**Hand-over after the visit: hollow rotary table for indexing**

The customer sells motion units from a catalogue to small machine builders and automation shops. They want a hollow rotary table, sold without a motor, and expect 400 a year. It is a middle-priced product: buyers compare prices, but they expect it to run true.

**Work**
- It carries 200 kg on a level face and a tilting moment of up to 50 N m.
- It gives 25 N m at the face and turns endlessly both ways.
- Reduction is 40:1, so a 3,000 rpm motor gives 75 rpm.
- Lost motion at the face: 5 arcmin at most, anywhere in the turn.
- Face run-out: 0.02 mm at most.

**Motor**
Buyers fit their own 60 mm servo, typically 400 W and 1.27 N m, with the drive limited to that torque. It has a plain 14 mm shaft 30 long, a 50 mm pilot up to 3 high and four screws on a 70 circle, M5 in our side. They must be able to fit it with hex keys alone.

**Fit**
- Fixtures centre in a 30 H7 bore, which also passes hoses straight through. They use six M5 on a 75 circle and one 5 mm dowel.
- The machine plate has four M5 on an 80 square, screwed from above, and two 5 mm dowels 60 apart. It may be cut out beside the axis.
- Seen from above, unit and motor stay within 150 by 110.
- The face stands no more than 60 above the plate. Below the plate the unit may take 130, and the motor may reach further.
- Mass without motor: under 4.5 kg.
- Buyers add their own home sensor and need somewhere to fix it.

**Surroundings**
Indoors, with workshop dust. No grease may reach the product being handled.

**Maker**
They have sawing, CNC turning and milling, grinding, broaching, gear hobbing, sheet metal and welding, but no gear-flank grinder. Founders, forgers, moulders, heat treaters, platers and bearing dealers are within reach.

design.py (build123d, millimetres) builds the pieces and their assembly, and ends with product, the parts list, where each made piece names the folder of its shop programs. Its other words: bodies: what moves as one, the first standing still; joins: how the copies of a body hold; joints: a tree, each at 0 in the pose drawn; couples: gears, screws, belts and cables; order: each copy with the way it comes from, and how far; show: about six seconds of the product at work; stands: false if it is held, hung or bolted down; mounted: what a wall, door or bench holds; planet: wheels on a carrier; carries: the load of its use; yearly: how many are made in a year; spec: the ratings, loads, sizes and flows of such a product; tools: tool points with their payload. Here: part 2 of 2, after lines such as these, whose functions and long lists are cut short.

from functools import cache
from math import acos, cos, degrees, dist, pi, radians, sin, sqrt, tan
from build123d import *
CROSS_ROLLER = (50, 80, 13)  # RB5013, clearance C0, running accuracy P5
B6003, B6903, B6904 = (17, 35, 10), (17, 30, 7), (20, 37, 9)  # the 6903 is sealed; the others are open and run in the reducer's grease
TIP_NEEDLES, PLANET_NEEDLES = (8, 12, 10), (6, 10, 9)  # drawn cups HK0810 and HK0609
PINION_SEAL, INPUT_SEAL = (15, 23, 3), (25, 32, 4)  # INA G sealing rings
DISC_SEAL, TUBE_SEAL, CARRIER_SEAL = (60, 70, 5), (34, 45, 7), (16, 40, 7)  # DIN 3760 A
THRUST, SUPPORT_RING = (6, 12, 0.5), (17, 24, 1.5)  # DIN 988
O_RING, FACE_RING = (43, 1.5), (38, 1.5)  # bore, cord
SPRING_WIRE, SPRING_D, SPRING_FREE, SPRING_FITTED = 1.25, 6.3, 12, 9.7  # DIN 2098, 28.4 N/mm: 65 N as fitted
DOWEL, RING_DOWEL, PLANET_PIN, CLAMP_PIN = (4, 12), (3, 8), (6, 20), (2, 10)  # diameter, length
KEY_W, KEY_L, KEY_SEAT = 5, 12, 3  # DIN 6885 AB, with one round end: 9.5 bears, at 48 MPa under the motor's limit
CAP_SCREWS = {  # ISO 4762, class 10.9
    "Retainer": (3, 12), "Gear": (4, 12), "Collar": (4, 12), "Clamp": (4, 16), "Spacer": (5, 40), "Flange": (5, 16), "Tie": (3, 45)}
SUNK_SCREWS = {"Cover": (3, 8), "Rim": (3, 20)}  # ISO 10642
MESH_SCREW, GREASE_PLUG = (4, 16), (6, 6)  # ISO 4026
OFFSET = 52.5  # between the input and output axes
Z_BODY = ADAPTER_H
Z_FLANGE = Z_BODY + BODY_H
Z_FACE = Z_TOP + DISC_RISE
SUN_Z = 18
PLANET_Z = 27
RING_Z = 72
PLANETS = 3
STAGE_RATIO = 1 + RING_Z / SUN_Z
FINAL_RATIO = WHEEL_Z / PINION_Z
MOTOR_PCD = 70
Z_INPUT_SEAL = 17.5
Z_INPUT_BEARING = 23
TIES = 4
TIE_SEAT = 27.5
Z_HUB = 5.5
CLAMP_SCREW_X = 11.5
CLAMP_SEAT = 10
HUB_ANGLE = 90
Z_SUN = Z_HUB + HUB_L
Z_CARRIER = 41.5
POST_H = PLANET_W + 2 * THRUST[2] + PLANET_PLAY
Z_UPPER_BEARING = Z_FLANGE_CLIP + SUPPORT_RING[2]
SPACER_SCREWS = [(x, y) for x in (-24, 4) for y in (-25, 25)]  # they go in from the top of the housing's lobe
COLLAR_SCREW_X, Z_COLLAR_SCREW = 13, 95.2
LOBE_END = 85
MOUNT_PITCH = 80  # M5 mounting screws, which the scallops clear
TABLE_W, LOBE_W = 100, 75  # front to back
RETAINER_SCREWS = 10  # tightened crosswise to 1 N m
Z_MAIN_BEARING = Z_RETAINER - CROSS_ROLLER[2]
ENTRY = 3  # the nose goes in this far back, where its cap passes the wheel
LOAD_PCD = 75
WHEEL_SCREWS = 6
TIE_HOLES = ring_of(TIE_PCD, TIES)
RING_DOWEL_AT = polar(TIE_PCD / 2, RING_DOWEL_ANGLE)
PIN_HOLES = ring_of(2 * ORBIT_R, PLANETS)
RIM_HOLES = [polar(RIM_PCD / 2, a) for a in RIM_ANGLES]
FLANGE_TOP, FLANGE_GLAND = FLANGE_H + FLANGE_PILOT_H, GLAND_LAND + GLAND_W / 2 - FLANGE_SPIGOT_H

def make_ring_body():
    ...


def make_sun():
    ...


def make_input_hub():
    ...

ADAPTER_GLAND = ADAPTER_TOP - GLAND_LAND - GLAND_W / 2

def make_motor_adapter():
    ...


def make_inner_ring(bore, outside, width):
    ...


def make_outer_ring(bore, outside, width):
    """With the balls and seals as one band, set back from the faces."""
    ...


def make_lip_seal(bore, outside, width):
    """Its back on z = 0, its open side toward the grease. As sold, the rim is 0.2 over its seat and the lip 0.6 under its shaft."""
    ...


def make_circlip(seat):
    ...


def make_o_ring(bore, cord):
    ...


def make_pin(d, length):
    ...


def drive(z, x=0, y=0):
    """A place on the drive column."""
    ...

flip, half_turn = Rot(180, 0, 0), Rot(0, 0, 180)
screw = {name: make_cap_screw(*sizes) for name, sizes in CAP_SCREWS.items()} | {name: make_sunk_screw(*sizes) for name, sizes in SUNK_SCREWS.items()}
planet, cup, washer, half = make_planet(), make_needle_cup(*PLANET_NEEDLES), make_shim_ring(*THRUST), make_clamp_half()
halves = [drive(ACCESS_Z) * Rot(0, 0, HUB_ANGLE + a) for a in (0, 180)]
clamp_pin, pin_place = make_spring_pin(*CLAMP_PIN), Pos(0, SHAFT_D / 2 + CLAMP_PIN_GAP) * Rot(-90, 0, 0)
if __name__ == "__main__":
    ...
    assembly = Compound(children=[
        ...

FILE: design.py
        drive(Z_BODY) * make_ring_body(),  # Ring body-1
        drive(Z_FLANGE - RING_DOWEL[1] / 2, *RING_DOWEL_AT) * make_pin(*RING_DOWEL),  # Ring dowel-1
        *[drive(z) * make_o_ring(*O_RING) for z in (Z_FLANGE + FLANGE_GLAND, ADAPTER_GLAND)],  # O-ring
        drive(Z_SUN) * make_sun(),  # Sun-1
        drive(Z_HUB) * Rot(0, 0, HUB_ANGLE) * make_input_hub(),  # Input hub-1
        *[place * half for place in halves],  # Clamp half
        *[place * Pos(-CLAMP_SCREW_X, CLAMP_SEAT) * Rot(-90, 0, 0) * screw["Clamp"] for place in halves],  # Clamp screw
        *[place * pin_place * clamp_pin for place in (*halves, drive(Z_COLLAR_SCREW) * half_turn)],  # Clamp pin
        drive(Z_INPUT_BEARING) * make_inner_ring(*B6904),  # Input bearing inner ring-1
        drive(Z_INPUT_BEARING) * make_outer_ring(*B6904),  # Input bearing outer ring-1
        drive(Z_INPUT_BEARING + B6904[2]) * half_turn * make_circlip(B6904[0]),  # Hub circlip-1
        drive(Z_INPUT_BEARING + B6904[2]) * make_circlip(B6904[1]),  # Adapter circlip-1
        drive(Z_INPUT_SEAL) * make_lip_seal(*INPUT_SEAL),  # Input seal-1
        drive(0) * make_motor_adapter(),  # Motor adapter-1
        *[drive(TIE_SEAT, x, y) * flip * screw["Tie"] for x, y in TIE_HOLES],  # Tie screw
    ])


def copies(name, last, first=1):
    return [f"{name}-{k}" for k in range(first, last + 1)]


def rings(name, number=1):
    return [f"{name} inner ring-{number}", f"{name} outer ring-{number}"]


def made(name, material, finish):
    return {name: {"folder": name.lower().replace(" ", "_"), "material": material, "finish": finish}}


def bearing(name, bought, inner, outer):
    return {f"{name} {ring} ring": {"bought": bought, "finish": "steel", "grams": grams} for ring, grams in (("inner", inner), ("outer", outer))}


def needles(bore, outside, width, grams):
    return {"bought": f"drawn cup needle roller bearing HK{bore:02}{width:02} {bore}x{outside}x{width}", "material": "bearing steel 100Cr6", "finish": "steel", "grams": grams}


def seal(sizes, grams):
    return {"bought": "radial shaft lip seal {}x{}x{} NBR".format(*sizes), "material": "rubber NBR", "finish": "black rubber", "grams": grams}


def circlip(standard, seat):
    return {"bought": f"circlip {standard} {seat}", "material": "spring steel", "finish": "blackened steel", "flexible": True}


def from_below(names, travel=60, **more):
    return {"put": names, "from": [0, 0, -1], "travel": travel, **more}


def from_above(names, travel=60):
    return {"put": names, "from": [0, 0, 1], "travel": travel}


def from_side(names, x, y):
    return {"put": names, "from": [x, y, 0], "travel": 30}


ALUMINIUM, ALLOY, GEAR_STEEL, C45 = "aluminium 6061-T6", "alloy steel 42CrMo4", "case-hardening steel 16MnCr5", "steel C45"
ANODISED = "#c4c4bb anodised aluminium"
UP, RATIO = [0, 0, 1], STAGE_RATIO * FINAL_RATIO
PLANET_RATIO = -(1 - 1 / STAGE_RATIO) * SUN_Z / PLANET_Z  # a planet on its pin, for a turn of the sun
PAYLOAD, TORQUE, TILT = 200, 25, 50  # kg, N m and tilting N m at the disc
# N m of the user's 400 W servo; its drive is set to give no more, which is 46 N m at the disc.
# With a load factor of 1.5 the last mesh then bears 1410 MPa on its flanks and 470 at its roots, of the 1500 and 600 that it endures
MOTOR_TORQUE = 1.27

product = {
    "name": "Hollow rotary table, size 100, with planetary reducer, 40:1",
    "yearly": 400,
    "pieces": {
        **made("Housing", ALUMINIUM, ANODISED),
        **made("Base plate", ALUMINIUM, ANODISED),
        **made("Spacer", ALUMINIUM, ANODISED),
        **made("Reducer flange", ALUMINIUM, ANODISED),
        **made("Motor adapter", ALUMINIUM, ANODISED),
        **made("Output disc", ALLOY, "nickel"),
        **made("Ring body", ALLOY, "nickel"),
        **made("Carrier", ALLOY, "steel"),
        **made("Input hub", ALLOY, "blackened steel"),
        **made("Output gear", GEAR_STEEL, "steel"),
        **made("Pinion shaft", GEAR_STEEL, "steel"),
        **made("Planet", GEAR_STEEL, "steel"),
        **made("Sun", GEAR_STEEL, "steel"),
        **made("Pinion collar", ALLOY, "nickel"),
        **made("Clamp half", ALLOY, "nickel"),
        **made("Carrier cover", C45, "steel"),
        **made("Bearing retainer", C45, "blackened steel"),
        **bearing("Main bearing", "crossed roller bearing RB5013 C0 P5 50x80x13", 95, 175),
        **bearing("Shaft bearing", "BEARING 6003", 13, 26),
        **bearing("Pinion bearing", "sealed ball bearing 6903-2RS 17x30x7", 6, 12),
        **bearing("Input bearing", "ball bearing 6904 20x37x9", 13, 24),
        "Tip bearing": needles(*TIP_NEEDLES, 3),
        "Planet bearing": needles(*PLANET_NEEDLES, 2.5),
        "Disc seal": seal(DISC_SEAL, 7),
        "Tube seal": seal(TUBE_SEAL, 8),
        "Pinion seal": seal(PINION_SEAL, 1.3),
        "Carrier seal": seal(CARRIER_SEAL, 11),
        "Input seal": seal(INPUT_SEAL, 2),
        "O-ring": {"bought": "ORING {}x{}".format(*O_RING), "material": "rubber NBR"},
        "Face O-ring": {"bought": "ORING {}x{}".format(*FACE_RING), "material": "rubber NBR"},
        "Shaft circlip": circlip("DIN 471", B6003[0]),
        "Hub circlip": circlip("DIN 471", B6904[0]),
        "Bore circlip": circlip("DIN 472", B6003[1]),
        "Adapter circlip": circlip("DIN 472", B6904[1]),
        "Thrust washer": {"bought": "hardened thrust washer DIN 988 6x12x0.5", "material": "spring steel", "finish": "steel"},
        "Support ring": {"bought": "ground support washer DIN 988 S {}x{}x{}".format(*SUPPORT_RING), "material": "spring steel", "finish": "steel"},
        # It parts pinion and carrier until their bearings have no end play, which the helix would turn into backlash; the collar then locks them so
        "Pinion spring": {"bought": f"compression spring DIN 2098 {SPRING_WIRE}x{SPRING_D}x{SPRING_FREE}", "material": "spring steel", "finish": "steel", "grams": 1},
        "Clamp pin": {"bought": "spring pin ISO 8752 {}x{}".format(*CLAMP_PIN), "material": "spring steel", "finish": "blackened steel"},
        "Planet pin": {"bought": "hardened ground dowel pin ISO 8734 6x20", "material": "bearing steel 100Cr6", "finish": "steel"},
        "Key": {"bought": f"parallel key DIN 6885 AB {KEY_W}x{KEY_W}x{KEY_L}", "material": C45, "finish": "steel"},
        "Dowel": {"bought": "ISO2338 {}x{}".format(*DOWEL)},
        "Ring dowel": {"bought": "ISO2338 {}x{}".format(*RING_DOWEL)},
        # All screws but those of the motor's clamp go in with medium threadlocker, which also seals the plugs and the mesh screw
        "Mesh screw": {"bought": "ISO4026 M{}x{}".format(*MESH_SCREW)},
        "Grease plug": {"bought": "ISO4026 M{}x{}".format(*GREASE_PLUG)},
        **{f"{name} screw": {"bought": f"ISO10642 M{size}x{length}"} for name, (size, length) in SUNK_SCREWS.items()},
        **{f"{name} screw": {"bought": f"ISO4762 M{size}x{length}", "finish": "zinc steel"} for name, (size, length) in CAP_SCREWS.items()},
    },
    # Rollers, balls and needles orbit at speeds of their own, and the thrust washers float
    "bodies": {
        "frame": ["Base plate-1", "Housing-1"],
        "table": ["Output disc-1", "Output gear-1", "Main bearing inner ring-1", "Dowel-3", *copies("Gear screw", WHEEL_SCREWS)],
        "carrier": ["Carrier-1", "Carrier cover-1", "Key-1", "Pinion shaft-1", "Pinion collar-1", "Collar screw-1", "Clamp pin-3", "Pinion spring-1",
                    "Pinion bearing inner ring-1", *copies("Shaft bearing inner ring", 2), "Support ring-1", "Shaft circlip-1",
                    *copies("Cover screw", PLANETS), *copies("Planet pin", PLANETS), *copies("Thrust washer", 2 * PLANETS)],
        **{f"planet {k}": [f"Planet-{k}", f"Planet bearing-{k}"] for k in range(1, PLANETS + 1)},
        "input": ["Input hub-1", "Sun-1", "Input bearing inner ring-1", "Hub circlip-1", *copies("Clamp half", 2), *copies("Clamp screw", 2), *copies("Clamp pin", 2)],
    },
    # The face between housing and base plate, and the gap under the retainer, get flange sealant, which holds nothing
    "joins": [
        ["Sun-1", "Input hub-1", "press"], ["Output gear-1", "Output disc-1", "press"],
        *[[pin, "Carrier-1", "press"] for pin in copies("Planet pin", PLANETS)],
        *[[f"Planet bearing-{k}", f"Planet-{k}", "press"] for k in range(1, PLANETS + 1)],
        ["Dowel-1", "Housing-1", "press"], ["Dowel-2", "Housing-1", "press"], ["Dowel-3", "Output disc-1", "press"],
        ["Ring dowel-1", "Reducer flange-1", "press"],
        ["Clamp pin-1", "Clamp half-1", "press"], ["Clamp pin-2", "Clamp half-2", "press"], ["Clamp pin-3", "Pinion collar-1", "press"],
        ["Disc seal-1", "Bearing retainer-1", "press"], ["Tube seal-1", "Base plate-1", "press"], ["Pinion seal-1", "Spacer-1", "press"],
        ["Carrier seal-1", "Reducer flange-1", "press"], ["Input seal-1", "Motor adapter-1", "press"],
        ["Main bearing inner ring-1", "Output disc-1", "press"], ["Tip bearing-1", "Spacer-1", "press"],
        ["Pinion bearing inner ring-1", "Pinion shaft-1", "press"],
        ["Shaft bearing inner ring-1", "Carrier-1", "press"], ["Shaft bearing inner ring-2", "Carrier-1", "press"],
        ["Input bearing inner ring-1", "Input hub-1", "press"],
        ["Shaft circlip-1", "Carrier-1", "snap"], ["Hub circlip-1", "Input hub-1", "snap"],
        ["Bore circlip-1", "Reducer flange-1", "snap"], ["Adapter circlip-1", "Motor adapter-1", "snap"],
        ["Pinion collar-1", "Pinion shaft-1", "clamp"],
        # The halves grip once the user's motor shaft is in the hub and their screws are tightened
        ["Clamp half-1", "Input hub-1", "clamp"], ["Clamp half-2", "Input hub-1", "clamp"],
    ],
    "joints": [
        {"name": "input", "type": "hinge", "on": "frame", "moves": "input", "at": [-OFFSET, 0, Z_INPUT_BEARING + B6904[2] / 2], "axis": UP},
        {"name": "carrier", "type": "hinge", "on": "frame", "moves": "carrier", "at": [-OFFSET, 0, Z_UPPER_BEARING], "axis": UP},
        *[{"name": f"planet {k}", "type": "hinge", "on": "carrier", "moves": f"planet {k}", "at": [x - OFFSET, y, Z_CARRIER + POST_H / 2], "axis": UP}
          for k, (x, y) in enumerate(PIN_HOLES, 1)],
        {"name": "table", "type": "hinge", "on": "frame", "moves": "table", "at": [0, 0, Z_MAIN_BEARING + CROSS_ROLLER[2] / 2], "axis": UP},
    ],
    "couples": [
        *[{"follows": f"planet {k}", "drive": "input", "ratio": PLANET_RATIO, "between": [f"Planet-{k}", "Sun-1"], "planet": True}
          for k in range(1, PLANETS + 1)],
        # All three planets roll in the ring and share the load
        {"follows": "carrier", "drive": "planet 1", "ratio": -PLANET_Z / RING_Z, "between": ["Planet-1", "Ring body-1"], "planet": True},
        {"follows": "table", "drive": "carrier", "ratio": -1 / FINAL_RATIO, "between": ["Output gear-1", "Pinion shaft-1"]},
    ],
    "order": [
        {"put": ["Housing-1"]},
        from_above(rings("Main bearing")),
        {"group": "retainer", "steps": [{"put": ["Bearing retainer-1"]}, from_above(["Disc seal-1"])]},
        from_above(["@retainer"]),
        from_above(copies("Retainer screw", RETAINER_SCREWS)),
        from_above(["Output disc-1"]),  # the inner ring is backed up from below
        from_below(["Dowel-1", "Dowel-2", "Dowel-3"]),
        from_below(["Output gear-1"]),
        from_below(copies("Gear screw", WHEEL_SCREWS)),
        from_below(["Base plate-1"]),
        from_below(copies("Rim screw", len(RIM_HOLES))),
        from_below(["Tube seal-1"]),
        from_below(["Face O-ring-1"]),
        {"group": "pinion", "steps": [
            {"put": ["Pinion shaft-1"]},
            from_above(rings("Pinion bearing")),
            from_below(["Pinion collar-1"]),
            from_side(["Clamp pin-3", "Collar screw-1"], 0, -1),
            from_below(["Pinion spring-1"])]},
        *[{"group": f"planet {k}", "steps": [{"put": [f"Planet-{k}"]}, from_below([f"Planet bearing-{k}"])]} for k in range(1, PLANETS + 1)],
        {"group": "planet set", "steps": [
            {"put": ["Carrier-1"]},
            from_below(copies("Planet pin", PLANETS)),
            from_below(copies("Thrust washer", PLANETS)),
            *[from_below([f"@planet {k}"]) for k in range(1, PLANETS + 1)],
            from_below(copies("Thrust washer", 2 * PLANETS, PLANETS + 1)),
            from_below(["Carrier cover-1"]),
            from_below(copies("Cover screw", PLANETS)),
            from_above(rings("Shaft bearing", 1)),
            from_above(["Support ring-1"])]},
        {"group": "flange", "steps": [
            {"put": ["Reducer flange-1"]},
            from_below(["O-ring-1"]),
            from_below(["Bore circlip-1"]),
            from_below(["Ring dowel-1"]),
            from_below(["@planet set"]),
            from_above(rings("Shaft bearing", 2)),
            from_above(["Shaft circlip-1"]),
            from_above(["Carrier seal-1"]),
            from_above(["Key-1"])]},
        {"group": "hub", "steps": [
            {"put": ["Input hub-1"]},
            from_above(["Sun-1"]),
            from_side(["Clamp half-1"], -1, 0),
            from_side(["Clamp half-2"], 1, 0),
            from_side(["Clamp screw-1", "Clamp pin-1"], -1, 0),
            from_side(["Clamp screw-2", "Clamp pin-2"], 1, 0)]},
        {"group": "adapter", "steps": [
            {"put": ["Motor adapter-1"]},
            from_above(["O-ring-2"]),
            from_above(["Input seal-1"]),
            from_below(["@hub"]),
            from_above(rings("Input bearing")),
            from_above(["Hub circlip-1"]),
            from_above(["Adapter circlip-1"])]},
        # The drive column is greased, closed and run on the bench before it goes on the table
        {"group": "column", "steps": [
            {"put": ["Spacer-1"]},
            from_above(["Tip bearing-1"]),
            from_below(["Pinion seal-1"]),
            from_below(["@pinion"]),
            # With the flange's screws snug, the collar is tightened through the spacer's front hole and centres the flange; then they are tightened
            from_below(["@flange"]),
            from_below(copies("Flange screw", 4)),
            from_below(["Ring body-1"]),
            from_below(["@adapter"]),
            from_below(copies("Tie screw", TIES), 80)]},
        {"put": ["@column"], "path": [[-ENTRY, 0, 0], [0, 0, -35]]},
        # The spacer's screws stay snug until the mesh screw has set the backlash against a dial, and are then tightened
        from_above(copies("Spacer screw", len(SPACER_SCREWS))),
        from_side(["Mesh screw-1"], -1, 0),
        from_above(["Grease plug-1"]),
        from_side(["Grease plug-2"], 1, 0),
    ],
    "show": [*[{"move": {"input": -angle * RATIO}, "seconds": 1} for angle in (90, 180, 270, 360)], {"move": {"input": 0}, "seconds": 2.5}],
    "stands": False,
    "mounted": ["Base plate-1"],
    "carries": [{"on": ["Output disc-1"], "newtons": PAYLOAD * 9.81}],
    "tools": [{"on": "Output disc-1", "at": [0, 0, Z_FACE], "payload_kg": PAYLOAD}],
    "spec": {
        "size": [LOBE_END + TABLE_W / 2, TABLE_W, Z_FACE],
        "grams": 3600,
        "mates": [["Motor adapter-1", f"PCD {MOTOR_PCD}"], ["Output disc-1", f"PCD {LOAD_PCD}"], ["Base plate-1", f"holes {MOUNT_PITCH}"]],
        "loads": [{"joint": "table", "newton_metres": TORQUE},
                  *[{"on": "Output disc-1", "newtons": PAYLOAD * 9.81, "way": [0, 0, -1], "at": [0, y, Z_FACE]} for y in (0, 1000 * TILT / PAYLOAD / 9.81)]],
        "work": [{"drive": "input", "by": "motor", "out": "table", "travel": 360 / RATIO, "newtons": 1000 * TORQUE, "rated": 1000 * MOTOR_TORQUE}],
    },
}
